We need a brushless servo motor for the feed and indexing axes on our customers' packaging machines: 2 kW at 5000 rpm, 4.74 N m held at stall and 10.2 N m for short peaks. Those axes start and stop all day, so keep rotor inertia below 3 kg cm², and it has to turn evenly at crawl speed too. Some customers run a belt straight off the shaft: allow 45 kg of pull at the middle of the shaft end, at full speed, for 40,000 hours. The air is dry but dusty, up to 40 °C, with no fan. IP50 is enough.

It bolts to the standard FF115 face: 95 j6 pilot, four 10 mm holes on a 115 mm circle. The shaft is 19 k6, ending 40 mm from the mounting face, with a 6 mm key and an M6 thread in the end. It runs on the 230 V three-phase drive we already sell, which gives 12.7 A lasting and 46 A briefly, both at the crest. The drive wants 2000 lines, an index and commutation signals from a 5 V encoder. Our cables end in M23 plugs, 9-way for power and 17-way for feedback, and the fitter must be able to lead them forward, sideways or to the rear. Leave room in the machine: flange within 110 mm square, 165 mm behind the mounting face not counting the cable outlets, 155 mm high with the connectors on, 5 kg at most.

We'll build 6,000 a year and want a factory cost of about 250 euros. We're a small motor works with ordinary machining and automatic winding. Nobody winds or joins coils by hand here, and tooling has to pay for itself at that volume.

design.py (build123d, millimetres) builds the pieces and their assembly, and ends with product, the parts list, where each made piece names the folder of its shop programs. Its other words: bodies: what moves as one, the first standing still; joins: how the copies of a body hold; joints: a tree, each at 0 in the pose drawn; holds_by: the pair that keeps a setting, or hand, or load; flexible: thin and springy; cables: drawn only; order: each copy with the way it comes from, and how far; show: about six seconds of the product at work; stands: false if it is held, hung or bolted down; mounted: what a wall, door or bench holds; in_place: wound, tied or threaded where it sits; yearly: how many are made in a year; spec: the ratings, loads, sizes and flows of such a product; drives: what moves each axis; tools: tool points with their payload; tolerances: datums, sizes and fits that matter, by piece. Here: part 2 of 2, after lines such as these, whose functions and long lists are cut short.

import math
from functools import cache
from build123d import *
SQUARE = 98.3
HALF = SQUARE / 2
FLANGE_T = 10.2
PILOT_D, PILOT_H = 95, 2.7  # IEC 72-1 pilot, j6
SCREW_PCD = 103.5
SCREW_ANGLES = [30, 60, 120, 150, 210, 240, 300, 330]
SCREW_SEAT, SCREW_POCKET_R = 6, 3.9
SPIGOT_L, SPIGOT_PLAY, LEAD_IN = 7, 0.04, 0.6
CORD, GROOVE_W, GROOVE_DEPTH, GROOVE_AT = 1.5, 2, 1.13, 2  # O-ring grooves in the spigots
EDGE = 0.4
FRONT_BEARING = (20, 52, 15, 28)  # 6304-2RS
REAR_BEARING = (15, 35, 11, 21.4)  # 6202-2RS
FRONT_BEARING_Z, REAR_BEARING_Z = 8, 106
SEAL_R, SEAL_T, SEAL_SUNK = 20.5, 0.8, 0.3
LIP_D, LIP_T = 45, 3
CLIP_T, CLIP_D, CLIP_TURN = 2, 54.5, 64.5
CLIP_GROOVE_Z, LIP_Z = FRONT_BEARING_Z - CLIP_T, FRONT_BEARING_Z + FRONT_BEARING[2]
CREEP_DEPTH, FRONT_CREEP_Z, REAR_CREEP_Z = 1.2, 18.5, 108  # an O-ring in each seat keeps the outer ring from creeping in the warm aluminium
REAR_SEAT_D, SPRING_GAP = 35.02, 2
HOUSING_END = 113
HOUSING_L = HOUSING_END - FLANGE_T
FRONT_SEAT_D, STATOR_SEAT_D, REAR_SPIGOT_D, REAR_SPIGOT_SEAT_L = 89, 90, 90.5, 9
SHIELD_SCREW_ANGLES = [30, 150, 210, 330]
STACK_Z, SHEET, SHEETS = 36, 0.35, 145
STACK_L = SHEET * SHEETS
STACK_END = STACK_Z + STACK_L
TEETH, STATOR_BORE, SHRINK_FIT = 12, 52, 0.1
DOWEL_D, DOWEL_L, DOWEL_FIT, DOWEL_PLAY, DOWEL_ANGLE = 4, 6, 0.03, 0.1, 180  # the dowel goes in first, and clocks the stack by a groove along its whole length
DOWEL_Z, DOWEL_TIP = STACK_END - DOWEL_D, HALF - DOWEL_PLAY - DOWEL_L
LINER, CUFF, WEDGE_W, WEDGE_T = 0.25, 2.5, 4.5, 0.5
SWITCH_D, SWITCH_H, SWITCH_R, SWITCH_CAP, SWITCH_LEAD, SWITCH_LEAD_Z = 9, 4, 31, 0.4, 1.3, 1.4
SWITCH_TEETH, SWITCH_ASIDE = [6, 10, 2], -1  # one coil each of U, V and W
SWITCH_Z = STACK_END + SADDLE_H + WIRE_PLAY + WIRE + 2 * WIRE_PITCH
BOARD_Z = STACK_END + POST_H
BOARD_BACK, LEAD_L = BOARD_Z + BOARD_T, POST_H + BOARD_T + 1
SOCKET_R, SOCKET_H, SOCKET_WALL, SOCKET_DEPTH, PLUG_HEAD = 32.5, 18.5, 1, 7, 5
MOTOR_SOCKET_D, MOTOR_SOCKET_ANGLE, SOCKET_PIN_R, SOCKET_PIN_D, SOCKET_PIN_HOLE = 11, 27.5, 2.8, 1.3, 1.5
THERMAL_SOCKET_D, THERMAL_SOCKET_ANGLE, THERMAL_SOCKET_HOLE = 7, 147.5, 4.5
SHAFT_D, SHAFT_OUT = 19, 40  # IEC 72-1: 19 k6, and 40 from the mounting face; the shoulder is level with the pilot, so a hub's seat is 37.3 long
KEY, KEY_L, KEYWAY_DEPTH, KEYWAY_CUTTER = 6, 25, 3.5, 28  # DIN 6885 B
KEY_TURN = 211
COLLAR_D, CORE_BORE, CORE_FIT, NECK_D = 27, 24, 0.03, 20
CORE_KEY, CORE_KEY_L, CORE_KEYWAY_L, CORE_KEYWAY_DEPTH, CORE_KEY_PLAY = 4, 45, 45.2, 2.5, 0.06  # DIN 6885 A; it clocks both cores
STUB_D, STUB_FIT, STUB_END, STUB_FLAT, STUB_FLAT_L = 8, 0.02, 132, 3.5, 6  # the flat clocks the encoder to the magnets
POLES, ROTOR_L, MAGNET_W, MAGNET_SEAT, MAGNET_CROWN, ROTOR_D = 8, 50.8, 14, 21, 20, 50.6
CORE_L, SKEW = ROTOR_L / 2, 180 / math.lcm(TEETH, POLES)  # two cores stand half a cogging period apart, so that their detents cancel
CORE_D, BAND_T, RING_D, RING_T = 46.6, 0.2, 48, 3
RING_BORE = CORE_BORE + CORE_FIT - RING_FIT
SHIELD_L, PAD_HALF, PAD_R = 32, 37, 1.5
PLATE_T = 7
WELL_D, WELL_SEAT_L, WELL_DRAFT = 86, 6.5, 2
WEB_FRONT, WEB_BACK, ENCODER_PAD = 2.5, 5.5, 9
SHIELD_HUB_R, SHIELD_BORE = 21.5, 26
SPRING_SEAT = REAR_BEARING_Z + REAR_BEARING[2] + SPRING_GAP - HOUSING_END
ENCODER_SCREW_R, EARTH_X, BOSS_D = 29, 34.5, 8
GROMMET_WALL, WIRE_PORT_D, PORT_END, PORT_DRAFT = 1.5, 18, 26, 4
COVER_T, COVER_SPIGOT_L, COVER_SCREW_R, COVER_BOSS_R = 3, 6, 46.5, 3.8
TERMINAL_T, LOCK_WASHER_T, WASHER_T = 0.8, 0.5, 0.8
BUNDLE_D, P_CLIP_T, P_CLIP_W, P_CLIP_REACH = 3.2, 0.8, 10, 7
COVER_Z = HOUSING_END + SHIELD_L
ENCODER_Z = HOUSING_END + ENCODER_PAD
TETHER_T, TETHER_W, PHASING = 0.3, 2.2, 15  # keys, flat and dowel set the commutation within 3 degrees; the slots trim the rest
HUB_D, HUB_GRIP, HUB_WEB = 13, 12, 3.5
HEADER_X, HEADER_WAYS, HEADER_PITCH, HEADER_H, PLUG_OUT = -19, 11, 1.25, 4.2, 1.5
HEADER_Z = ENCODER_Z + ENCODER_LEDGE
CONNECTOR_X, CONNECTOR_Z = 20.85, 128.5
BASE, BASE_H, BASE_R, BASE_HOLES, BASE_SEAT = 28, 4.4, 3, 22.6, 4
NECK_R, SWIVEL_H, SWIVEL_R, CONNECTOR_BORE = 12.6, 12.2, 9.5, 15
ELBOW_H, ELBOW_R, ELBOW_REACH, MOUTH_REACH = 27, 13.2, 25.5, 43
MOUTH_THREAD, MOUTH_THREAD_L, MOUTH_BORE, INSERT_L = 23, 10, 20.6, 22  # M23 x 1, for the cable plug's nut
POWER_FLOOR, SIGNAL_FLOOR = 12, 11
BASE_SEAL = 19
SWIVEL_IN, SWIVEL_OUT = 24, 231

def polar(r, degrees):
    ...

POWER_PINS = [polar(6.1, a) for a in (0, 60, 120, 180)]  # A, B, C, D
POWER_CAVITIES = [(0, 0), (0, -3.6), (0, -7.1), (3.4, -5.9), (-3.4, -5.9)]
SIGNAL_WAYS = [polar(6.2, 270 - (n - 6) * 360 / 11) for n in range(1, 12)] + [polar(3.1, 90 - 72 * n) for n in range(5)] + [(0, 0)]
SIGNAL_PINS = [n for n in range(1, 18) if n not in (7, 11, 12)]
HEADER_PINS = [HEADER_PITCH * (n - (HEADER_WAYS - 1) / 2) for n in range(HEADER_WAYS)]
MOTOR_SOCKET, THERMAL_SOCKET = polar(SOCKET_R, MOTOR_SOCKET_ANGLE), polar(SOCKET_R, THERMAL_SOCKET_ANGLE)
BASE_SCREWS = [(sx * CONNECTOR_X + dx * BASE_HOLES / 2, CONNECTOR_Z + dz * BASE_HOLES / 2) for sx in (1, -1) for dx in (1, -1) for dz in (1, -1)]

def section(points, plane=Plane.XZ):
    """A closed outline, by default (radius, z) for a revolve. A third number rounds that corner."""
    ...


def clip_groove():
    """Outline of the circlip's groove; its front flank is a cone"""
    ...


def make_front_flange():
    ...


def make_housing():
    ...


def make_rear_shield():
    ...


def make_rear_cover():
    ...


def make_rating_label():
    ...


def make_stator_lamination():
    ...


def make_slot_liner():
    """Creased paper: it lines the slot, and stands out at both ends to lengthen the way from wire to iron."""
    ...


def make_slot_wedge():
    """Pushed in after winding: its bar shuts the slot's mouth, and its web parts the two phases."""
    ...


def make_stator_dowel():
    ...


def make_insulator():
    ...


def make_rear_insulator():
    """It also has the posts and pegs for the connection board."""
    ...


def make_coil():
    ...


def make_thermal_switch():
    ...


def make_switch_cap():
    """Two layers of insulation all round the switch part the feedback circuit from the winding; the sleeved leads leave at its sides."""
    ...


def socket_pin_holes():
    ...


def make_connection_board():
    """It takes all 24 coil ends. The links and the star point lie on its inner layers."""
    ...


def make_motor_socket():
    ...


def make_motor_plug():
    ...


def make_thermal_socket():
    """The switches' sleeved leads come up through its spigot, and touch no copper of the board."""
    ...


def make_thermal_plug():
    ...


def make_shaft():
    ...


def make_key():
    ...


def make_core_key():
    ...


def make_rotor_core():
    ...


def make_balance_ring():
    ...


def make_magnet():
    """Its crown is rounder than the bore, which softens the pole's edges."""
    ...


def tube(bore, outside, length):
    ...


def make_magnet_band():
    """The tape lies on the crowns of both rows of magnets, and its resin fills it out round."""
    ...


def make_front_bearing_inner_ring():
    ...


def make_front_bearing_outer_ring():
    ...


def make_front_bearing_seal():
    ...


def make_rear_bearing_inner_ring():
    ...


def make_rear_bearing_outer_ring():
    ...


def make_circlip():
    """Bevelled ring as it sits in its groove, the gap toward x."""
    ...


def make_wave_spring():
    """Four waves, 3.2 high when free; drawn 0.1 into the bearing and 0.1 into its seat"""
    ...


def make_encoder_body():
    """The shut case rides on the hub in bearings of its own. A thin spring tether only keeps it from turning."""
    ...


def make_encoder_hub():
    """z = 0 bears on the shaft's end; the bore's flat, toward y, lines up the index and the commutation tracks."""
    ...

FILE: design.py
def make_encoder_socket():
    """Shrouded header of 1.25 pitch; its key slot lets the plug in one way only."""
    length = HEADER_PITCH * (HEADER_WAYS - 1) + 3
    with BuildPart() as socket:
        with BuildSketch():
            Rectangle(3.4, length)
        extrude(amount=HEADER_H)
        with BuildSketch(Plane.XY.offset(1)):
            Rectangle(2.4, length - 1)
            with Locations((1.5, 0)):
                Rectangle(1, 6.1)
        extrude(amount=HEADER_H, mode=Mode.SUBTRACT)
    return socket.part


def make_encoder_plug():
    length = HEADER_PITCH * (HEADER_WAYS - 1) + 2
    with BuildPart() as plug:
        with BuildSketch():
            Rectangle(2.4, length)
            with Locations((1.4, 0)):
                Rectangle(0.6, 6)
        extrude(amount=HEADER_H - 1 + PLUG_OUT)
    return plug.part


# ---------------------------------------------------------------- M23 connectors

def make_connector_base():
    shoulder = 9.4
    with BuildPart() as base:
        with BuildSketch(Plane.XY.offset(BASE_H)):
            Rectangle(BASE - 0.1, BASE - 0.1)
        extrude(amount=shoulder - BASE_H, taper=14)
        revolve(section([(0, BASE_H), (16.5, BASE_H), (NECK_R + 0.5, shoulder), (0, shoulder)]), Axis.Z, mode=Mode.INTERSECT)
        with BuildSketch():
            RectangleRounded(BASE, BASE, BASE_R)
        extrude(amount=BASE_H)
        # pilot, neck and the seat of the swivel
        revolve(section([(0, -2), (WIRE_PORT_D / 2 - 0.7, -2), (WIRE_PORT_D / 2 - 0.2, -1.5), (WIRE_PORT_D / 2 - 0.2, BASE_H), (NECK_R, BASE_H), (NECK_R, SWIVEL_H), (0, SWIVEL_H)]), Axis.Z)
        revolve(section([(0, -2), (CONNECTOR_BORE / 2, -2), (CONNECTOR_BORE / 2, SWIVEL_H - 7), (SWIVEL_R, SWIVEL_H - 7), (SWIVEL_R, SWIVEL_H), (0, SWIVEL_H)]), Axis.Z, mode=Mode.SUBTRACT)
        revolve(section([(BASE_SEAL / 2, 0), (BASE_SEAL / 2 + GROOVE_W, 0), (BASE_SEAL / 2 + GROOVE_W, 1.15), (BASE_SEAL / 2, 1.15)]), Axis.Z, mode=Mode.SUBTRACT)
        with Locations((0, 0, SWIVEL_H)):
            with GridLocations(BASE_HOLES, BASE_HOLES, 2, 2):
                CounterBoreHole(1.6, 3.2, SWIVEL_H - BASE_SEAT)
    return base.part


def make_connector_elbow():
    """It turns about z in the base; the barrel points to -y."""
    barrel = Axis((0, 0, ELBOW_H), (0, 1, 0))
    along = Plane(origin=(0, 0, ELBOW_H), x_dir=(1, 0, 0), z_dir=(0, 0, 1))
    with BuildPart() as elbow:
        revolve(section([(0, -ELBOW_REACH), (ELBOW_R - EDGE, -ELBOW_REACH), (ELBOW_R, EDGE - ELBOW_REACH), (ELBOW_R, ELBOW_R, ELBOW_R - 2), (0, ELBOW_R)], along), barrel)
        revolve(section([(0, SWIVEL_H - 7), (SWIVEL_R - 0.02, SWIVEL_H - 7), (SWIVEL_R - 0.02, SWIVEL_H), (NECK_R, SWIVEL_H), (ELBOW_R - 0.15, SWIVEL_H + 0.8), (ELBOW_R - 0.15, ELBOW_H), (0, ELBOW_H)]), Axis.Z)
        # the flat crest along the top, with its round boss and the dot that the plug is lined up with
        for y, top in ((1 - ELBOW_REACH, ELBOW_R), (7, ELBOW_R + 1.2), (10.5, ELBOW_R - 3.5)):
            half = 11 if y < 10 else 8
            add(section([(-half, ELBOW_H + 5), (half, ELBOW_H + 5), (half, ELBOW_H + top - 6.4 * half / 11), (half / 2, ELBOW_H + top), (-half / 2, ELBOW_H + top), (-half, ELBOW_H + top - 6.4 * half / 11)], Plane.XZ.offset(-y)))
        loft(ruled=True)
        with Locations((0, 3, ELBOW_H + ELBOW_R)):
            Cylinder(3, 1.5, align=(Align.CENTER, Align.CENTER, Align.MIN))
        with Locations((0, 6.5 - ELBOW_REACH, ELBOW_H + ELBOW_R - 0.2)):
            Cylinder(1.5, 1, align=(Align.CENTER, Align.CENTER, Align.MIN), mode=Mode.SUBTRACT)
        # the way of the wires
        revolve(section([(0, -ELBOW_REACH), (MOUTH_THREAD / 2, -ELBOW_REACH), (MOUTH_THREAD / 2, INSERT_L + 1 - MOUTH_REACH), (SWIVEL_R, INSERT_L + 1 - MOUTH_REACH), (SWIVEL_R, SWIVEL_R, SWIVEL_R - 2), (0, SWIVEL_R)], along), barrel, mode=Mode.SUBTRACT)
        revolve(section([(0, 0), (CONNECTOR_BORE / 2, 0), (CONNECTOR_BORE / 2, SWIVEL_H), (SWIVEL_R - 0.3, SWIVEL_H + 3), (SWIVEL_R - 0.3, ELBOW_H), (0, ELBOW_H)]), Axis.Z, mode=Mode.SUBTRACT)
    return elbow.part


def make_connector_mouth():
    """The plated M23 x 1 sleeve; z = 0 is its mouth, and it runs back to -z."""
    r, bore, collar = MOUTH_THREAD / 2, MOUTH_BORE / 2, ELBOW_REACH - MOUTH_REACH
    with BuildPart() as mouth:
        revolve(section([(bore, 0), (bore + 0.5, 0), (r, -1.2), (r, -MOUTH_THREAD_L), (r - 0.5, -MOUTH_THREAD_L - 0.3), (r - 0.5, -12), (r + 0.6, -12), (ELBOW_R - 0.2, collar + 2), (ELBOW_R - 0.2, collar), (r, collar), (r, -INSERT_L - 1),
                         (SWIVEL_R, -INSERT_L - 1), (SWIVEL_R, -INSERT_L), (bore, -INSERT_L)]), Axis.Z)
        # the mark that the plug is lined up with
        extrude(section([(-1.3, bore - 0.2), (1.3, bore - 0.2), (0, bore + 0.5)], Plane.XY), amount=3, dir=(0, 0, -1), mode=Mode.SUBTRACT)
    return mouth.part


def make_power_insert():
    r = MOUTH_BORE / 2
    with BuildPart() as insert:
        revolve(section([(0, -INSERT_L), (r, -INSERT_L), (r, -0.3), (r - 1.1, -0.3), (r - 1.1, -POWER_FLOOR), (0, -POWER_FLOOR)]), Axis.Z)
        with BuildSketch(Plane.XY.offset(-POWER_FLOOR)):  # keys in the shroud
            for angle, width in ((90, 4.4), (32, 3), (148, 3), (222, 2.4), (318, 2.4)):
                with PolarLocations(r - 1.3, 1, angle):
                    Rectangle(1.2, width)
        extrude(amount=POWER_FLOOR - 1)
        with BuildSketch(Plane.XY.offset(-POWER_FLOOR)):  # creepage ribs and collars
            for angle in (30, 90, 150, 215, 325):
                with PolarLocations(6, 1, angle):
                    Rectangle(7.2, 0.6)
            Circle(2.6)
            Circle(2.1, mode=Mode.SUBTRACT)
        extrude(amount=1.2)
        with BuildSketch(Plane.XY.offset(-POWER_FLOOR)):
            with Locations(*POWER_CAVITIES):
                Circle(1.5)
        extrude(amount=2)
        with Locations(*POWER_CAVITIES):
            Hole(0.8)
        with Locations(*POWER_PINS):
            Hole(1.6)
    return insert.part


def make_power_contact():
    with BuildPart() as contact:
        revolve(section([(0, -2), (1, -2, 0.9), (1, 0.6 - POWER_FLOOR), (1.6, -POWER_FLOOR), (1.6, -INSERT_L), (0, -INSERT_L)]), Axis.Z)
    return contact.part


def make_feedback_insert():
    r = MOUTH_BORE / 2
    with BuildPart() as insert:
        revolve(section([(0, -INSERT_L), (r, -INSERT_L), (r, -SIGNAL_FLOOR), (r - 1.5, -SIGNAL_FLOOR), (r - 1.5, 2 - SIGNAL_FLOOR), (r - 2.4, 2 - SIGNAL_FLOOR), (r - 2.4, -SIGNAL_FLOOR - 5), (0, -SIGNAL_FLOOR - 5)]), Axis.Z)
        with BuildSketch(Plane.XY.offset(-SIGNAL_FLOOR)):  # scalloped contact carrier
            Circle(6.4)
            with Locations(*SIGNAL_WAYS[:11]):
                Circle(1.55)
        extrude(amount=-5)
        with Locations(*SIGNAL_WAYS):
            Hole(0.65)
    return insert.part


def make_feedback_ring():
    return tube(MOUTH_BORE - 2.6, MOUTH_BORE, SIGNAL_FLOOR - 3)


def make_signal_contact():
    with BuildPart() as contact:
        revolve(section([(0, -4), (0.5, -4, 0.4), (0.5, -SIGNAL_FLOOR), (0.65, -SIGNAL_FLOOR), (0.65, -INSERT_L), (0, -INSERT_L)]), Axis.Z)
    return contact.part


# ---------------------------------------------------------------- small standard parts

def screw(d, length, head, socket_af, socket_depth):
    """head: its outline from the bearing face to the top."""
    top = head[-1][1]
    with BuildPart() as part:
        revolve(section([(0, -length), (0.38 * d, -length), (d / 2, 0.12 * d - length), (d / 2, 0), *head, (0, top)]), Axis.Z)
        with BuildSketch(Plane.XY.offset(top)):
            RegularPolygon(socket_af / 2, 6, major_radius=False)
        extrude(amount=-socket_depth, mode=Mode.SUBTRACT)
    return part.part


def make_frame_screw(length=16):
    return screw(4, length, [(3.5, 0), (3.5, 3.6), (3.15, 4)], 3, 2.2)


def make_short_screw():
    return make_frame_screw(8)


def make_button_screw():
    return screw(3, 8, [(2.85, 0), (2.85, 0.3), (2.55, 0.75), (2, 1.3), (1.3, 1.65)], 2, 1.1)


def o_ring(bore):
    with BuildPart() as ring:
        Torus((bore + CORD) / 2, CORD / 2)
    return ring.part


def seated(seat_d):
    """Bore of an O-ring as it is stretched into its spigot."""
    return seat_d - SPIGOT_PLAY - 2 * GROOVE_DEPTH


def make_flange_o_ring():
    return o_ring(seated(FRONT_SEAT_D) - 0.2)


def make_shield_o_ring():
    return o_ring(seated(REAR_SPIGOT_D) - 0.2)


def make_cover_o_ring():
    return o_ring(seated(WELL_D) - 0.2)


def make_connector_o_ring():
    return o_ring(BASE_SEAL)


def make_front_bearing_o_ring():
    return o_ring(FRONT_BEARING[1] + CREEP_DEPTH - CORD)


def make_rear_bearing_o_ring():
    return o_ring(REAR_SEAT_D + CREEP_DEPTH - CORD)


def grommet(bore):
    """Its front lip is tapered to push in; the membrane grips a socket and keeps dust from the encoder."""
    r, web, hollow, membrane = bore / 2 + GROMMET_WALL, WEB_BACK - WEB_FRONT, bore / 2 + 0.6, 0.8
    with BuildPart() as part:
        revolve(section([(hollow, -1.5), (r - 0.3, -1.5), (r + 0.7, -0.4), (r + 0.7, 0), (r, 0), (r, web), (r + 1.3, web), (r + 1.3, web + 1.5, 0.8), (hollow, web + 1.5),
                         (hollow, (web + membrane) / 2), (bore / 2, (web + membrane) / 2), (bore / 2, (web - membrane) / 2), (hollow, (web - membrane) / 2)]), Axis.Z)
    return part.part


def make_power_grommet():
    return grommet(MOTOR_SOCKET_D)


def make_signal_grommet():
    return grommet(THERMAL_SOCKET_D)


def make_wire_clip():
    """P-clip: its two leaves lie on z = 0 round the screw, and its loop runs along y."""
    r = BUNDLE_D / 2 + P_CLIP_T
    with BuildPart() as clip:
        with BuildSketch(Plane.XZ):
            with Locations((P_CLIP_REACH, r)):
                Circle(r)
            with Locations((-4, 0)):
                Rectangle(P_CLIP_REACH + 4, 2 * P_CLIP_T, align=Align.MIN)
            with Locations((P_CLIP_REACH, r)):
                Circle(BUNDLE_D / 2, mode=Mode.SUBTRACT)
        extrude(amount=P_CLIP_W / 2, both=True)
        Hole(2.15)
    return clip.part


def make_washer():
    return tube(4.3, 9, WASHER_T)


def make_earth_terminal():
    with BuildPart() as terminal:
        with BuildSketch():
            Circle(4)
            with Locations((0, 5)):
                Rectangle(3, 6)
            Circle(2.15, mode=Mode.SUBTRACT)
        extrude(amount=TERMINAL_T)
        with BuildSketch(Plane.XZ.offset(-5.5)):
            with Locations((0, 1.8)):
                Circle(1.7)
        extrude(amount=-5)
    return terminal.part


def make_lock_washer():
    """DIN 6797 A 4.3, pressed flat."""
    with BuildPart() as washer:
        with BuildSketch():
            Circle(4)
            Circle(2.15, mode=Mode.SUBTRACT)
            with PolarLocations(4, 8):
                Rectangle(1.8, 1, mode=Mode.SUBTRACT)
        extrude(amount=LOCK_WASHER_T)
    return washer.part


# ---------------------------------------------------------------- places

MOTOR = Location(Plane(origin=(0, 0, HALF), x_dir=(-1, 0, 0), z_dir=(0, 1, 0)))
TURNED_OVER = Rot(180, 0, 0)
POWER, FEEDBACK = Pos(-CONNECTOR_X, CONNECTOR_Z, SQUARE), Pos(CONNECTOR_X, CONNECTOR_Z, SQUARE)
MOUTH = Pos(0, -MOUTH_REACH, ELBOW_H) * Rot(90, 0, 0)


def at(z, turn=0, x=0, y=0):
    """A place in the motor: z from the mounting face, turned about the shaft, then moved off its axis."""
    return MOTOR * Rot(0, 0, turn) * Pos(x, y, z)


CORE_TURN = KEY_TURN + 90
CORES = [at(STACK_Z, CORE_TURN), at(STACK_Z + ROTOR_L, CORE_TURN) * TURNED_OVER]
MAGNET_PLACES = [core * Rot(0, 0, SKEW / 2 + n * 360 / POLES) for core in CORES for n in range(POLES)]
SWITCH_ANGLES = [tooth * 360 / TEETH + SWITCH_ASIDE for tooth in SWITCH_TEETH]
PLUG_Z = BOARD_BACK + SOCKET_H


def spot(place, *point):
    return [round(v, 2) for v in (place * Pos(*point)).position]


def heading(place):
    """The way that a place's x points."""
    return [round(v, 3) for v in place.x_axis.direction]


# ---------------------------------------------------------------- wiring

def lead(x, y, z, dx, dy, dz):
    """A point of a wire and its heading, from motor coordinates."""
    return ["frame", spot(MOTOR, x, y, z), [round(-dx, 3), round(dz, 3), round(dy, 3)]]


def up_the_neck(place, body, pin, spread):
    """The end of a wire: up through a connector's base, round the elbow and into its contact."""
    x, y = pin[0] * spread, pin[1] * spread
    return [["frame", spot(place, x, y, -2), [0, 0, 1]], [body, spot(place, x, y, SWIVEL_H - 1 - min(y, 0)), [0, 0, 1]], [body, spot(place * MOUTH, *pin, -INSERT_L), [0, -1, 0]]]


def in_the_port(side, pin, spread):
    """A wire where it leaves the well for the connector on that side."""
    return lead(side * CONNECTOR_X - pin[0] * spread, 38, CONNECTOR_Z + pin[1] * spread, 0, 1, 0)


def switch_lead(start, finish):
    """A sleeved lead that lies on the coil ends, from one angle round to the next."""
    sweep_by = (finish - start) % 360
    steps = math.ceil(sweep_by / 30)
    return [lead(*polar(SOCKET_R, a), SWITCH_Z + SWITCH_LEAD / 2, *polar(1, a + 90), 0) for a in (start + sweep_by * n / steps for n in range(1, steps))]


def switch_loop():
    """From the thermal socket once round the winding, through the three switches in series, and back."""
    def at_socket(side):
        return lead(*polar(SOCKET_R, THERMAL_SOCKET_ANGLE + side * 1.2), BOARD_Z, 0, 0, -side)

    def at_switch(angle, side):
        way = polar(1, angle + 90)
        x, y = (centre + side * SWITCH_D / 2 * along for centre, along in zip(polar(SWITCH_R, angle), way))
        return lead(x, y, SWITCH_Z + SWITCH_LEAD_Z, *way, 0)

    angles = [THERMAL_SOCKET_ANGLE, *SWITCH_ANGLES, THERMAL_SOCKET_ANGLE]
    starts, ends = [at_socket(1), *[at_switch(a, 1) for a in SWITCH_ANGLES]], [*[at_switch(a, -1) for a in SWITCH_ANGLES], at_socket(-1)]
    return [[start, *switch_lead(a + 5, b - 5), end] for start, end, a, b in zip(starts, ends, angles, angles[1:])]


def wiring():
    cables = [{"d": SWITCH_LEAD, "finish": "white plastic", "through": way} for way in switch_loop()]
    plug_top = PLUG_Z + PLUG_HEAD
    for colour, (x, y), pin, rise in zip(("brown", "black", "blue"), socket_pin_holes(), POWER_PINS, (7, 8.5, 9.5)):  # U to A, V to B, W to C, 1.5 mm2
        way = [lead(x, y, plug_top, 0, 0, 1), lead(x - 0.35 * rise, y + 0.95 * rise, plug_top + rise, -0.35, 0.95, 0), in_the_port(1, pin, 0.7)]
        cables.append({"d": 2.2, "finish": f"{colour} plastic", "through": way + up_the_neck(POWER, "power elbow", pin, 0.7)})
    earth_z = ENCODER_Z + 1.8
    way = [lead(EARTH_X, -10.5, earth_z, 0, -1, 0), lead(EARTH_X, -17.5, earth_z + 7, 0, 0, 1), lead(EARTH_X, -10.5, earth_z + 14, 0, 1, 0), lead(EARTH_X, 12, earth_z + 9, -0.15, 1, -0.3), in_the_port(1, POWER_PINS[3], 0.8)]
    cables.append({"d": 2.2, "finish": "#9ac21c plastic", "through": way + up_the_neck(POWER, "power elbow", POWER_PINS[3], 0.7)})
    for side, number in ((1, 13), (-1, 14)):  # thermal switches
        x, y, pin = THERMAL_SOCKET[0] - side, THERMAL_SOCKET[1], SIGNAL_WAYS[number - 1]
        way = [lead(x, y, plug_top, 0, 0, 1), lead(x + 2, y + 5, plug_top + 5.5, 0.4, 1, 0), in_the_port(-1, pin, 0.8)]
        cables.append({"d": 1, "finish": "white plastic", "through": way + up_the_neck(FEEDBACK, "feedback elbow", pin, 0.9)})
    colours = ("red", "black", "#7a4fb0", "#c9b3e6", "blue", "#9fb8e8", "yellow", "#efe6a8", "orange", "grey", "brown")
    top, clip_x, clip_z = HEADER_Z + HEADER_H + PLUG_OUT, P_CLIP_REACH - EARTH_X, ENCODER_Z + P_CLIP_T + BUNDLE_D / 2
    bundle = sorted([polar(1.17, 40 * n) for n in range(9)] + [(0.4, 0), (-0.4, 0)], key=lambda place: place[1])
    for y, number, colour, (dx, dz) in zip(HEADER_PINS, (9, 10, 1, 2, 3, 4, 5, 6, 15, 16, 17), colours, bundle):  # encoder: over its rim, back through the clip, and round the thermal plug with slack
        pin = SIGNAL_WAYS[number - 1]
        way = [lead(HEADER_X, y, top, 0, 0, 1), lead(HEADER_X - 3.5, y, top + 3.5, -1, 0, 0), lead(clip_x + dx, dz - 14, clip_z + 8, -0.1, -0.15, -1),
               *[lead(clip_x + dx, side * P_CLIP_W / 2, clip_z + dz, 0, 1, 0) for side in (-1, 1)], lead(clip_x + dx - 6, 18, CONNECTOR_Z - 1 + dz, 0, 1, 0.1), in_the_port(-1, pin, 0.8)]
        cables.append({"d": 0.8, "finish": f"{colour} plastic", "through": way + up_the_neck(FEEDBACK, "feedback elbow", pin, 0.9)})
    return cables


# ---------------------------------------------------------------- names and steps of assembly

def copies(name, count):
    return [f"{name}-{n + 1}" for n in range(count)]


def put(names, way, travel):
    return {"put": names if isinstance(names, list) else [names], "from": way, "travel": travel}


def base_screws(first):
    screws = copies("Connector screw, thread lock", len(BASE_SCREWS))[first:first + 4]
    return [{"put": screws[n::2], "path": [[0, 0, 8.5], [0, way, 0]]} for n, way in ((0, 15), (1, -40))]


FRONT, REAR, ABOVE = [0, -1, 0], [0, 1, 0], [0, 0, 1]
LAMINATIONS, COILS, MAGNETS = copies("Stator lamination", SHEETS), copies("Coil", TEETH), copies("Magnet", 2 * POLES)
LINERS, WEDGES = copies("Slot liner", TEETH), copies("Slot wedge", TEETH)
SWITCHES, SWITCH_CAPS = copies("Thermal switch", len(SWITCH_TEETH)), copies("Switch cap", len(SWITCH_TEETH))
ENCODER_PARTS = ["Encoder body-1", "Encoder hub-1", "Encoder socket-1"]
FRONT_BEARING_PARTS = ["Front bearing outer ring-1", "Front bearing inner ring-1", *copies("Front bearing seal", 2)]
POWER_ELBOW = ["Power connector elbow-1", "Power connector mouth-1", "Power insert-1", *copies("Power contact", len(POWER_PINS))]
FEEDBACK_ELBOW = ["Feedback connector elbow-1", "Feedback connector mouth-1", "Feedback insert-1", "Feedback ring-1", *copies("Signal contact", len(SIGNAL_PINS))]
POWER_UNIT = "M23 rotatable angled receptacle, 9 positions, 630 V 30 A, friction swivel"
FEEDBACK_UNIT = "M23 rotatable angled receptacle, 17 positions, 160 V 7 A, friction swivel"
FRONT_UNIT = "ball bearing 6304-2RS C3 20x52x15, FKM seals, polyurea grease for 160 C"
REAR_UNIT = "ball bearing 6202-2RS C3 15x35x11, FKM seals, polyurea grease for 160 C"
SWITCH_UNIT = "bimetal thermal switch, normally closed, 150 C, 250 V 2.5 A, in a double cap with sleeved leads, reinforced insulation 3.75 kV"
ENCODER_UNIT = "hollow-shaft optical encoder 48 x 20 with its own bearings and spring tether, D-bore 8, 2000 lines, index, 8-pole commutation, RS-422, 5 V 0.2 A, 120 C"
BLACK = "#1c1d26 paint"
PILOT_J6, END_K6, FRONT_M5, REAR_K5 = [-0.009, 0.013], [-0.008, 0.005], [-0.004, 0.005], [-0.005, 0.003]  # ISO 286 bands, about the sizes as drawn
FRONT_K6, REAR_G6 = [-0.015, 0.004], [-0.011, 0.005]


if __name__ == "__main__":
    lamination, liner, wedge, coil = make_stator_lamination(), make_slot_liner(), make_slot_wedge(), make_coil()
    core, magnet, balance_ring, bearing_seal = make_rotor_core(), make_magnet(), make_balance_ring(), make_front_bearing_seal()
    switch, switch_cap = make_thermal_switch(), make_switch_cap()
    base, elbow, mouth = make_connector_base(), make_connector_elbow(), make_connector_mouth()
    power_contact, signal_contact, base_seal, washer = make_power_contact(), make_signal_contact(), make_connector_o_ring(), make_washer()
    frame_screw, short_screw, button_screw = make_frame_screw(), make_short_screw(), make_button_screw()
    groove = GROOVE_AT + GROOVE_W / 2
    assembly = Compound(children=[
        at(FLANGE_T) * make_housing(),  # Housing-1
        at(0) * make_front_flange(),  # Front flange-1
        at(HOUSING_END) * make_rear_shield(),  # Rear shield-1
        at(COVER_Z) * make_rear_cover(),  # Rear cover-1
        at(FLANGE_T + HOUSING_L / 2, 180, HALF) * Rot(0, 90, 0) * make_rating_label(),  # Rating label-1
        *[at(STACK_Z + n * SHEET) * lamination for n in range(SHEETS)],  # Stator lamination
        at(DOWEL_Z, DOWEL_ANGLE, DOWEL_TIP) * Rot(0, 90, 0) * make_stator_dowel(),  # Stator dowel-1
        *[at(STACK_Z - CUFF, (n + 0.5) * 360 / TEETH) * liner for n in range(TEETH)],  # Slot liner
        *[at(STACK_Z - CUFF, (n + 0.5) * 360 / TEETH) * wedge for n in range(TEETH)],  # Slot wedge
        at(STACK_Z) * TURNED_OVER * make_insulator(),  # Insulator-1
        at(STACK_END) * make_rear_insulator(),  # Rear insulator-1
        *[at(STACK_Z + STACK_L / 2, n * 360 / TEETH) * coil for n in range(TEETH)],  # Coil
        *[at(SWITCH_Z, a, SWITCH_R) * switch for a in SWITCH_ANGLES],  # Thermal switch
        *[at(SWITCH_Z, a, SWITCH_R) * switch_cap for a in SWITCH_ANGLES],  # Switch cap
        at(BOARD_Z) * make_connection_board(),  # Connection board-1
        at(BOARD_BACK, 0, *MOTOR_SOCKET) * make_motor_socket(),  # Motor socket-1
        at(PLUG_Z, 0, *MOTOR_SOCKET) * make_motor_plug(),  # Motor plug-1
        at(BOARD_BACK, 0, *THERMAL_SOCKET) * make_thermal_socket(),  # Thermal socket-1
        at(PLUG_Z, 0, *THERMAL_SOCKET) * make_thermal_plug(),  # Thermal plug-1
        at(0, KEY_TURN) * make_shaft(),  # Shaft-1
        at(-SHAFT_OUT, KEY_TURN, SHAFT_D / 2 - KEYWAY_DEPTH) * make_key(),  # Key-1
        at(STACK_Z + CORE_L, CORE_TURN, CORE_BORE / 2 - CORE_KEYWAY_DEPTH) * make_core_key(),  # Core key-1
        *[place * core for place in CORES],  # Rotor core
        *[place * magnet for place in MAGNET_PLACES],  # Magnet
        CORES[0] * make_magnet_band(),  # Magnet band-1
        *[at(z) * balance_ring for z in (STACK_Z - RING_T, STACK_Z + ROTOR_L)],  # Balance ring
        at(FRONT_BEARING_Z) * make_front_bearing_inner_ring(),  # Front bearing inner ring-1
        at(FRONT_BEARING_Z) * make_front_bearing_outer_ring(),  # Front bearing outer ring-1
        *[at(FRONT_BEARING_Z + z) * bearing_seal for z in (SEAL_SUNK, FRONT_BEARING[2] - SEAL_SUNK - SEAL_T)],  # Front bearing seal
        at(CLIP_GROOVE_Z, CLIP_TURN) * make_circlip(),  # Circlip-1
        at(REAR_BEARING_Z) * make_rear_bearing_inner_ring(),  # Rear bearing inner ring-1
        at(REAR_BEARING_Z) * make_rear_bearing_outer_ring(),  # Rear bearing outer ring-1
        at(REAR_BEARING_Z + REAR_BEARING[2]) * make_wave_spring(),  # Wave spring-1
        at(ENCODER_Z) * make_encoder_body(),  # Encoder body-1
        at(STUB_END, KEY_TURN) * make_encoder_hub(),  # Encoder hub-1
        at(HEADER_Z, 0, HEADER_X) * make_encoder_socket(),  # Encoder socket-1
        at(HEADER_Z + 1, 0, HEADER_X) * make_encoder_plug(),  # Encoder plug-1
        POWER * base,  # Power connector base-1
        POWER * elbow,  # Power connector elbow-1
        POWER * MOUTH * mouth,  # Power connector mouth-1
        POWER * MOUTH * make_power_insert(),  # Power insert-1
        *[POWER * MOUTH * Pos(*p) * power_contact for p in POWER_PINS],  # Power contact
        FEEDBACK * base,  # Feedback connector base-1
        FEEDBACK * elbow,  # Feedback connector elbow-1
        FEEDBACK * MOUTH * mouth,  # Feedback connector mouth-1
        FEEDBACK * MOUTH * make_feedback_insert(),  # Feedback insert-1
        FEEDBACK * MOUTH * Pos(0, 0, -SIGNAL_FLOOR) * make_feedback_ring(),  # Feedback ring-1
        *[FEEDBACK * MOUTH * Pos(*SIGNAL_WAYS[n - 1]) * signal_contact for n in SIGNAL_PINS],  # Signal contact
        at(FLANGE_T + groove) * make_flange_o_ring(),  # Flange O-ring-1
        at(HOUSING_END - groove) * make_shield_o_ring(),  # Shield O-ring-1
        at(COVER_Z - groove) * make_cover_o_ring(),  # Cover O-ring-1
        *[place * Pos(0, 0, 0.57) * base_seal for place in (POWER, FEEDBACK)],  # Connector O-ring
        at(FRONT_CREEP_Z + GROOVE_W / 2) * make_front_bearing_o_ring(),  # Front bearing O-ring-1
        at(REAR_CREEP_Z + GROOVE_W / 2) * make_rear_bearing_o_ring(),  # Rear bearing O-ring-1
        at(HOUSING_END + WEB_FRONT, 0, *MOTOR_SOCKET) * make_power_grommet(),  # Power grommet-1
        at(HOUSING_END + WEB_FRONT, 0, *THERMAL_SOCKET) * make_signal_grommet(),  # Signal grommet-1
        at(ENCODER_Z, 0, -EARTH_X) * make_wire_clip(),  # Wire clip-1
        at(ENCODER_Z + 2 * P_CLIP_T, 0, -EARTH_X) * short_screw,  # Clip screw, thread lock-1
        at(ENCODER_Z, 180, -EARTH_X) * make_earth_terminal(),  # Earth terminal-1
        at(ENCODER_Z + TERMINAL_T, 0, EARTH_X) * make_lock_washer(),  # Lock washer-1
        at(ENCODER_Z + TERMINAL_T + LOCK_WASHER_T, 0, EARTH_X) * short_screw,  # Earth screw-1
        *[at(SCREW_SEAT, a, SCREW_PCD / 2) * TURNED_OVER * frame_screw for a in SCREW_ANGLES],  # Flange screw, thread lock
        *[at(HOUSING_END + PLATE_T, a, SCREW_PCD / 2) * frame_screw for a in SHIELD_SCREW_ANGLES],  # Shield screw, thread lock

        *[at(COVER_Z + COVER_T, 45 + 90 * n, COVER_SCREW_R) * button_screw for n in range(4)],  # Cover screw, thread lock
        *[Pos(-x, z, SQUARE + BASE_SEAT) * button_screw for x, z in BASE_SCREWS],  # Connector screw, thread lock
        *[at(ENCODER_Z + TETHER_T, a, ENCODER_SCREW_R) * washer for a in (90, 270)],  # Encoder washer
        *[at(ENCODER_Z + TETHER_T + WASHER_T, a, ENCODER_SCREW_R) * short_screw for a in (90, 270)],  # Encoder screw, thread lock
        at(STUB_END + HUB_WEB) * button_screw,  # Hub screw, thread lock-1
    ])

product = {
    "name": "Brushless servo motor, 2 kW, 115 mm flange",
    "yearly": 6000,
    "pieces": {
        "Front flange": {"folder": "front_flange", "material": "aluminium A380", "finish": "aluminium"},
        "Housing": {"folder": "housing", "material": "aluminium 6063-T6", "finish": BLACK},
        "Rear shield": {"folder": "rear_shield", "material": "aluminium A380", "finish": BLACK},
        "Rear cover": {"folder": "rear_cover", "material": "aluminium A380", "finish": BLACK},
        "Rating label": {"folder": "rating_label", "material": "PET", "finish": "light grey plastic"},
        "Stator lamination": {"folder": "stator_lamination", "material": "electrical steel M270-35A", "finish": "steel"},
        "Insulator": {"folder": "insulator", "material": "PPS-GF40", "finish": "#d9c9a0 plastic"},
        "Rear insulator": {"folder": "rear_insulator", "material": "PPS-GF40", "finish": "#d9c9a0 plastic"},
        "Coil": {"folder": "coil", "material": "copper", "finish": "copper"},  # class H enamelled wire, laid on its tooth by a needle winder and then varnished
        "Shaft": {"folder": "shaft", "material": "steel C45", "finish": "steel"},
        "Rotor core": {"folder": "rotor_core", "material": "sintered steel", "finish": "steel"},
        "Balance ring": {"folder": "balance_ring", "material": "sintered stainless steel", "finish": "stainless steel"},
        "Connection board": {"folder": "connection_board", "material": "FR4", "finish": "green"},
        "Slot liner": {"bought": "creased slot liner, aramid paper 0.25, class H", "material": "aramid paper", "finish": "#efe6c8 plastic", "grams": 0.6},
        "Slot wedge": {"bought": "slot wedge with phase separator, aramid laminate 0.5, class H", "material": "aramid paper", "finish": "#e2d3a0 plastic", "grams": 0.4},
        "Stator dowel": {"bought": "ISO2338 4x6"},
        "Thermal switch": {"bought": SWITCH_UNIT, "material": "brass", "finish": "nickel", "grams": 1.2},
        "Switch cap": {"bought": SWITCH_UNIT, "material": "aramid paper", "finish": "white plastic", "grams": 0.1},
        "Motor socket": {"bought": "keyed round board socket, 3 ways, 400 V, 20 A lasting, 50 A for 5 s, 160 C", "finish": "#d9c9a0 plastic", "grams": 3},
        "Motor plug": {"bought": "keyed round crimp plug, 3 ways, 400 V, 20 A lasting, 50 A for 5 s, 160 C", "finish": "#d9c9a0 plastic", "grams": 2},
        "Thermal socket": {"bought": "keyed round crimp socket, 2 ways, 3 A, 160 C", "finish": "white plastic", "grams": 1},
        "Thermal plug": {"bought": "keyed round crimp plug, 2 ways, 3 A, 160 C", "finish": "white plastic", "grams": 0.5},
        "Key": {"bought": "parallel key DIN 6885 B 6x6x25", "material": "steel C45", "finish": "steel", "grams": 7},
        "Core key": {"bought": "parallel key DIN 6885 A 4x4x45", "material": "steel C45", "finish": "steel", "grams": 5.5},
        "Magnet": {"bought": "NdFeB N48SH rotor magnet 25.4 x 14 x 4.3, crown R20, nickel plated, 150 C", "finish": "nickel", "grams": 10.4},  # magnetised on the finished rotor, north and south in turn
        "Magnet band": {"bought": "glass-fibre banding tape with epoxy, 0.2, class H", "finish": "#d8d29a plastic", "grams": 5},
        "Front bearing inner ring": {"bought": FRONT_UNIT, "material": "bearing steel 100Cr6", "finish": "steel", "grams": 35},
        "Front bearing outer ring": {"bought": FRONT_UNIT, "material": "bearing steel 100Cr6", "finish": "blackened steel", "grams": 107},
        "Front bearing seal": {"bought": FRONT_UNIT, "material": "rubber FKM", "finish": "black rubber", "grams": 1.5},
        "Rear bearing inner ring": {"bought": REAR_UNIT, "material": "bearing steel 100Cr6", "finish": "steel", "grams": 15},
        "Rear bearing outer ring": {"bought": REAR_UNIT, "material": "bearing steel 100Cr6", "finish": "steel", "grams": 30},
        "Circlip": {"bought": "bevelled internal circlip 52x2, 15 degrees", "material": "spring steel", "finish": "steel", "grams": 8, "flexible": True},
        "Wave spring": {"bought": "wave spring for a 35 bearing seat, free height 3.2, 90 N at 2", "material": "spring steel", "finish": "steel", "grams": 0.9, "flexible": True},
        "Encoder body": {"bought": ENCODER_UNIT, "finish": "black plastic", "grams": 60},
        "Encoder hub": {"bought": ENCODER_UNIT, "material": "stainless steel 303", "finish": "stainless steel", "grams": 17},
        "Encoder socket": {"bought": ENCODER_UNIT, "finish": "white plastic", "grams": 0.4},
        "Encoder plug": {"bought": "keyed crimp plug, 11 ways, 1.25 pitch, 1 A", "finish": "white plastic", "grams": 0.3},
        "Power connector base": {"bought": POWER_UNIT, "material": "zinc", "finish": BLACK, "grams": 28},
        "Power connector elbow": {"bought": POWER_UNIT, "material": "zinc", "finish": BLACK, "grams": 58},
        "Power connector mouth": {"bought": POWER_UNIT, "material": "brass", "finish": "chrome", "grams": 18},
        "Power insert": {"bought": POWER_UNIT, "material": "PBT-GF30 V0", "finish": "#5e2429 plastic", "grams": 6},
        "Power contact": {"bought": POWER_UNIT, "material": "brass", "finish": "gold", "grams": 0.9},
        "Feedback connector base": {"bought": FEEDBACK_UNIT, "material": "zinc", "finish": BLACK, "grams": 28},
        "Feedback connector elbow": {"bought": FEEDBACK_UNIT, "material": "zinc", "finish": BLACK, "grams": 58},
        "Feedback connector mouth": {"bought": FEEDBACK_UNIT, "material": "brass", "finish": "chrome", "grams": 18},
        "Feedback insert": {"bought": FEEDBACK_UNIT, "material": "PBT-GF30 V0", "finish": "#e6e2d8 plastic", "grams": 5},
        "Feedback ring": {"bought": FEEDBACK_UNIT, "material": "PBT-GF30 V0", "finish": "#7d9a76 plastic", "grams": 1},
        "Signal contact": {"bought": FEEDBACK_UNIT, "material": "brass", "finish": "gold", "grams": 0.2},
        "Flange O-ring": {"bought": "ORING 86x1.5", "material": "rubber FKM"},
        "Shield O-ring": {"bought": "ORING 87x1.5", "material": "rubber FKM"},
        "Cover O-ring": {"bought": "ORING 83x1.5", "material": "rubber FKM"},
        "Connector O-ring": {"bought": "ORING 19x1.5", "material": "rubber FKM"},
        "Front bearing O-ring": {"bought": "ORING 52x1.5", "material": "rubber FKM"},
        "Rear bearing O-ring": {"bought": "ORING 35x1.5", "material": "rubber FKM"},
        "Power grommet": {"bought": "silicone membrane grommet for a 14 hole in a 3 wall, bore 11", "material": "silicone", "finish": "black rubber", "grams": 0.4},
        "Signal grommet": {"bought": "silicone membrane grommet for a 10 hole in a 3 wall, bore 7", "material": "silicone", "finish": "black rubber", "grams": 0.3},
        "Wire clip": {"bought": "P-clip for a 3.2 bundle, M4 hole, 150 C", "material": "PA46", "finish": "white plastic", "grams": 0.3},
        "Clip screw, thread lock": {"bought": "ISO4762 M4x8"},
        "Encoder washer": {"bought": "ISO7089 M4"},
        "Earth terminal": {"bought": "ring terminal M4, 1.5 mm2", "material": "copper", "finish": "tin", "grams": 0.7},
        "Lock washer": {"bought": "toothed lock washer DIN 6797 A 4.3", "material": "spring steel", "finish": "zinc steel", "grams": 0.1},
        "Earth screw": {"bought": "ISO4762 M4x8"},
        "Flange screw, thread lock": {"bought": "ISO4762 M4x16", "finish": "blackened steel"},
        "Shield screw, thread lock": {"bought": "ISO4762 M4x16", "finish": "blackened steel"},
        "Cover screw, thread lock": {"bought": "ISO7380 M3x8", "finish": "blackened steel"},
        "Connector screw, thread lock": {"bought": "ISO7380 M3x8", "finish": "blackened steel"},
        "Encoder screw, thread lock": {"bought": "ISO4762 M4x8"},
        "Hub screw, thread lock": {"bought": "ISO7380 M3x8", "finish": "blackened steel"},
    },
    "bodies": {
        "frame": ["Housing-1"],
        "rotor": ["Shaft-1", "Key-1", "Core key-1", *copies("Rotor core", 2), *MAGNETS, "Magnet band-1", *copies("Balance ring", 2), "Front bearing inner ring-1", "Rear bearing inner ring-1", "Encoder hub-1", "Hub screw, thread lock-1"],
        "power elbow": POWER_ELBOW,
        "feedback elbow": FEEDBACK_ELBOW,
    },
    "joins": [
        *[[a, b, "glue"] for a, b in zip(LAMINATIONS, LAMINATIONS[1:])],  # bonding varnish on the sheets, baked under pressure
        # A bonded shrink fit: the stack is coated with class H epoxy and dropped into the housing at 150 C, where the epoxy fills the gap and cures.
        # The cooling housing then shrinks 0.13 onto stack and film, and still grips them by 0.025 at 125 C.
        *[[sheet, "Housing-1", kind] for sheet in LAMINATIONS[6:] for kind in ("press", "glue")],
        ["Stator dowel-1", "Housing-1", "press"],
        *[[liner, LAMINATIONS[0], "glue"] for liner in LINERS],  # the impregnating varnish bonds all that lies in the slots and on the stack's ends
        *[[wedge, liner, "glue"] for wedge, liner in zip(WEDGES, LINERS)],
        *[[coil, liner, "glue"] for coil, liner in zip(COILS, LINERS)],
        ["Rear insulator-1", LAMINATIONS[-1], "glue"],
        *[[coil, "Insulator-1", "linked"] for coil in COILS],
        *[[cap, COILS[tooth], "glue"] for cap, tooth in zip(SWITCH_CAPS, SWITCH_TEETH)],
        *[[coil, "Connection board-1", "solder"] for coil in COILS],
        ["Connection board-1", "Rear insulator-1", "glue"],
        ["Motor socket-1", "Connection board-1", "solder"],
        ["Thermal socket-1", "Connection board-1", "glue"],
        ["Core key-1", "Shaft-1", "press"],
        *[[core, "Shaft-1", "press"] for core in copies("Rotor core", 2)],
        *[[ring, "Shaft-1", "press"] for ring in copies("Balance ring", 2)],
        *[[magnet, f"Rotor core-{n // POLES + 1}", "glue"] for n, magnet in enumerate(MAGNETS)],
        *[["Magnet band-1", magnet, "glue"] for magnet in MAGNETS],
        ["Key-1", "Shaft-1", "press"],
        ["Front bearing inner ring-1", "Shaft-1", "press"],
        ["Rear bearing inner ring-1", "Shaft-1", "press"],
        ["Front bearing outer ring-1", "Front flange-1", "press"],  # a transition fit; the circlip clamps the ring, and the O-ring holds it when the seat is warm
        ["Circlip-1", "Front flange-1", "snap"],
        *[[f"{name} plug-1", f"{name} socket-1", "press"] for name in ("Motor", "Thermal", "Encoder")],  # friction locks, pushed in by finger
        ["Rating label-1", "Housing-1", "glue"],
    ],
    "joints": [
        {"name": "shaft", "type": "hinge", "on": "frame", "moves": "rotor", "at": spot(MOTOR, 0, 0, FRONT_BEARING_Z), "axis": FRONT},
        {"name": "power swivel", "type": "hinge", "on": "frame", "moves": "power elbow", "at": spot(POWER, 0, 0, SWIVEL_H), "axis": [0, 0, -1], "range": [-SWIVEL_IN, SWIVEL_OUT],
         "holds_by": ["Power connector elbow-1", "Power connector base-1"]},
        {"name": "feedback swivel", "type": "hinge", "on": "frame", "moves": "feedback elbow", "at": spot(FEEDBACK, 0, 0, SWIVEL_H), "axis": ABOVE, "range": [-SWIVEL_IN, SWIVEL_OUT],
         "holds_by": ["Feedback connector elbow-1", "Feedback connector base-1"]},
    ],
    "drives": [{"joint": "shaft", "by": [LAMINATIONS[SHEETS // 2], "Magnet band-1"], "rated": 4.74, "peak": 10.2, "speed": 30000, "brake": False}],
    # The payload is the radial pull of a belt on the middle of the shaft end
    "tools": [{"on": "Shaft-1", "at": spot(MOTOR, 0, 0, -SHAFT_OUT / 2), "payload_kg": 45}],
    # Supply: a servo drive in a cabinet of its own, which also holds the fuses and the stop circuit, and removes the torque.
    # Motor rail: 230 V three-phase, 12.7 A lasting and 46 A at most, both at the crest; power pins A, B, C -> 1.5 mm2 leads U, V, W -> motor plug -> connection board.
    # The board joins four coils in series to a phase, in star: U is coils 1, 4, 7, 10; V is 2, 5, 8, 11; W is 3, 6, 9, 12. U, V, W in turn drive the shaft clockwise, seen from its end.
    # Hot, the winding gives 4.9 N m at 12.7 A and 10.2 N m at 28 A, and needs 175 V between lines at 5000 rpm; cogging is 0.02 N m from peak to peak.
    # Earth: power pin D -> 1.5 mm2 lead -> ring terminal on the rear shield. No brake, no fan.
    # Encoder rail: 5 V, 0.2 A; feedback pins 9, 10 -> encoder plug; A, B and index return as RS-422 pairs on pins 1 to 6, commutation of U, V, W on 15 to 17.
    # Thermal switches, one on each phase, in series: the drive's 24 V, 10 mA input; feedback pins 13, 14 -> thermal plug. The drive itself limits the time at peak current.
    # Each receptacle is wired on the bench; its plugs and the earth terminal go down through the port before it is screwed on.
    "cables": wiring(),
    "order": [
        {"group": "board", "steps": [{"put": ["Connection board-1"]}, put(["Motor socket-1", "Thermal socket-1"], REAR, 5)]},
        {"group": "stator", "steps": [
            {"put": LAMINATIONS[:1]},
            *[put(sheet, REAR, 5) for sheet in LAMINATIONS[1:]],
            put("Insulator-1", FRONT, 10),
            put("Rear insulator-1", REAR, 10),
            put(LINERS, REAR, 65),
            {"put": COILS, "in_place": "wound"},
            put(WEDGES, REAR, 70),
            put(SWITCHES + SWITCH_CAPS, REAR, 15),
            put("@board", REAR, 10),
        ]},
        {"group": "rotor", "steps": [
            {"put": ["Shaft-1"]},
            put("Balance ring-1", REAR, 101),
            put("Core key-1", heading(CORES[0]), 5),
            put("Rotor core-1", REAR, 98),
            put("Rotor core-2", REAR, 73),
            *[put(magnet, heading(place), 6) for magnet, place in zip(MAGNETS, MAGNET_PLACES)],
            put("Balance ring-2", REAR, 48),
            {"put": ["Magnet band-1"], "in_place": "wound"},
            put(["Rear bearing inner ring-1", "Rear bearing outer ring-1"], REAR, 30),
        ]},
        {"group": "drive end", "steps": [
            {"put": ["Front flange-1"]},
            put("Front bearing O-ring-1", FRONT, 25),
            put(FRONT_BEARING_PARTS, FRONT, 30),
            put("Circlip-1", FRONT, 15),
            put("Flange O-ring-1", REAR, 20),
            put("@rotor", REAR, 70),
        ]},
        {"group": "shield", "steps": [{"put": ["Rear shield-1"]}, put("Shield O-ring-1", FRONT, 10), put(["Power grommet-1", "Signal grommet-1"], REAR, 35), put("Wave spring-1", FRONT, 20), put("Rear bearing O-ring-1", FRONT, 10)]},
        {"group": "cover", "steps": [{"put": ["Rear cover-1"]}, put("Cover O-ring-1", FRONT, 10)]},
        {"put": ["Housing-1"]},
        put("Stator dowel-1", [1, 0, 0], 10),
        put("@stator", REAR, 95),
        put("@shield", REAR, 20),
        put(copies("Shield screw, thread lock", 4), REAR, 45),
        put("@drive end", FRONT, 130),
        put(copies("Flange screw, thread lock", 8), FRONT, 30),
        put(ENCODER_PARTS, REAR, 30),
        put("Hub screw, thread lock-1", REAR, 20),
        put(copies("Encoder washer", 2), REAR, 30),
        put(copies("Encoder screw, thread lock", 2), REAR, 35),
        put(copies("Connector O-ring", 2), ABOVE, 5),
        put(["Power connector base-1", *POWER_ELBOW], ABOVE, 10),
        *base_screws(0),
        put(["Feedback connector base-1", *FEEDBACK_ELBOW], ABOVE, 50),
        *base_screws(4),
        put("Earth terminal-1", REAR, 30),
        put("Lock washer-1", REAR, 30),
        put("Earth screw-1", REAR, 35),
        put(["Motor plug-1", "Thermal plug-1", "Encoder plug-1"], REAR, 32),
        put("Wire clip-1", REAR, 30),
        put("Clip screw, thread lock-1", REAR, 35),
        put("@cover", REAR, 10),
        put(copies("Cover screw, thread lock", 4), REAR, 12),
        put("Key-1", heading(at(0, KEY_TURN)), 8),
        put("Rating label-1", [1, 0, 0], 5),
    ],
    "show": [
        {"move": {"power swivel": 180, "feedback swivel": 180}, "seconds": 1.2},
        {"move": {"shaft": 90}, "seconds": 0.5},
        {"move": {"shaft": -90}, "seconds": 0.6},
        {"move": {"shaft": 1080}, "seconds": 2.7, "steady": True},
        {"move": {"power swivel": 0, "feedback swivel": 0}, "seconds": 1},
    ],
    "tolerances": {
        "Front flange": {"general": "ISO 2768-mK", "datums": [[*polar(PILOT_D / 2 + 2, 45), 0], [PILOT_D / 2, 0, -1]],
                         "features": [{"at": [PILOT_D / 2, 0, -1], "size": PILOT_J6, "ra": 1.6}, {"at": [FRONT_BEARING[1] / 2, 0, FRONT_BEARING_Z + 5], "size": FRONT_K6, "position": 0.03, "ra": 0.8},
                                      {"at": [(FRONT_SEAT_D - SPIGOT_PLAY) / 2, 0, FLANGE_T + 5], "size": "js6", "position": 0.03}, {"at": [HALF - 2, 0, FLANGE_T], "place": 0.05},
                                      {"at": [LIP_D / 2 + 1, 0, LIP_Z], "place": 0.02}, {"at": [CLIP_D / 2, 0, clip_groove()[-1][1]], "place": 0.02},  # one blade cuts both flanks of the circlip's groove
                                      {"at": [FRONT_BEARING[1] / 2 + CREEP_DEPTH, 0, FRONT_CREEP_Z + 1], "size": "JS9"}]},
        "Housing": {"general": "ISO 2768-mK", "datums": [[HALF - 2, 0, 0], [FRONT_SEAT_D / 2, 0, SPIGOT_L]],
                    "features": [{"at": [FRONT_SEAT_D / 2, 0, SPIGOT_L], "size": "JS7"}, {"at": [STATOR_SEAT_D / 2, 0, HOUSING_L / 2], "size": "H7", "position": 0.03},
                                 {"at": [REAR_SPIGOT_D / 2, 0, HOUSING_L - 5], "size": "JS7", "position": 0.03}, {"at": [HALF - 2, 0, HOUSING_L], "place": 0.05}]},
        "Rear shield": {"general": "ISO 2768-mK", "datums": [[HALF - 2, 0, 0], [(REAR_SPIGOT_D - SPIGOT_PLAY) / 2, 0, -5]],
                        "features": [{"at": [(REAR_SPIGOT_D - SPIGOT_PLAY) / 2, 0, -5], "size": "js6"}, {"at": [REAR_SEAT_D / 2, 0, 0], "size": REAR_G6, "position": 0.03, "ra": 0.8},
                                     {"at": [REAR_SEAT_D / 2 + CREEP_DEPTH, 0, REAR_CREEP_Z - HOUSING_END + 1], "size": "JS9"}, {"at": [SHIELD_BORE / 2 + 2, 0, SPRING_SEAT], "place": 0.05},
                                     {"at": [SHIELD_BORE / 2 + 2, 0, ENCODER_PAD], "place": 0.05}, {"at": [WELL_D / 2, 0, SHIELD_L - 4], "size": "JS7"}]},
        "Rear cover": {"general": "ISO 2768-mK", "features": [{"at": [(WELL_D - SPIGOT_PLAY) / 2, 0, -1], "size": "js7"}]},
        "Stator lamination": {"general": "ISO 2768-fH", "features": [{"at": [0, (STATOR_SEAT_D + SHRINK_FIT) / 2, SHEET / 2], "size": [-SHRINK_FIT / 2, SHRINK_FIT / 2]}, {"at": [0, STATOR_BORE / 2, SHEET / 2], "size": "JS10", "position": 0.1}]},
        "Rotor core": {"general": "ISO 2768-fH", "features": [{"at": [-CORE_BORE / 2, 0, CORE_L / 2], "size": "JS6"}]},
        "Balance ring": {"general": "ISO 2768-mK", "features": [{"at": [RING_BORE / 2, 0, RING_T / 2], "size": "JS6"}]},
        "Shaft": {"general": "ISO 2768-fH",
                  "features": [{"at": [-SHAFT_D / 2, 0, -SHAFT_OUT / 2], "size": END_K6, "position": 0.02, "ra": 0.8}, {"at": [FRONT_BEARING[0] / 2, 0, FRONT_BEARING_Z], "size": FRONT_M5, "ra": 0.4},
                               {"at": [CORE_BORE / 2, 0, STACK_Z + CORE_L], "size": "js5"}, {"at": [REAR_BEARING[0] / 2, 0, REAR_BEARING_Z + 5], "size": REAR_K5, "ra": 0.4},
                               {"at": [(STUB_D - STUB_FIT) / 2, 0, STUB_END - HUB_GRIP + 2], "size": "js6", "position": 0.02}]},
    },
    "stands": False,
    "mounted": ["Front flange-1"],
    "spec": {"size": [SQUARE, 189.7, 140], "grams": 4300, "volts": 230, "watts": 2000, "ip": 50, "rpm": 5000, "celsius": [0, 125], "mates": [["Front flange-1", "PCD 115"], ["Shaft-1", "M6"]],
             "ambient": 125,  # the air round the connection board at full load; the motor stands in air of 40 C
             "loads": [{"on": "Shaft-1", "newtons": 440, "way": [0, 0, -1], "at": spot(MOTOR, 0, 0, -SHAFT_OUT / 2)}, {"joint": "shaft", "newton_metres": 10.2}]},
}
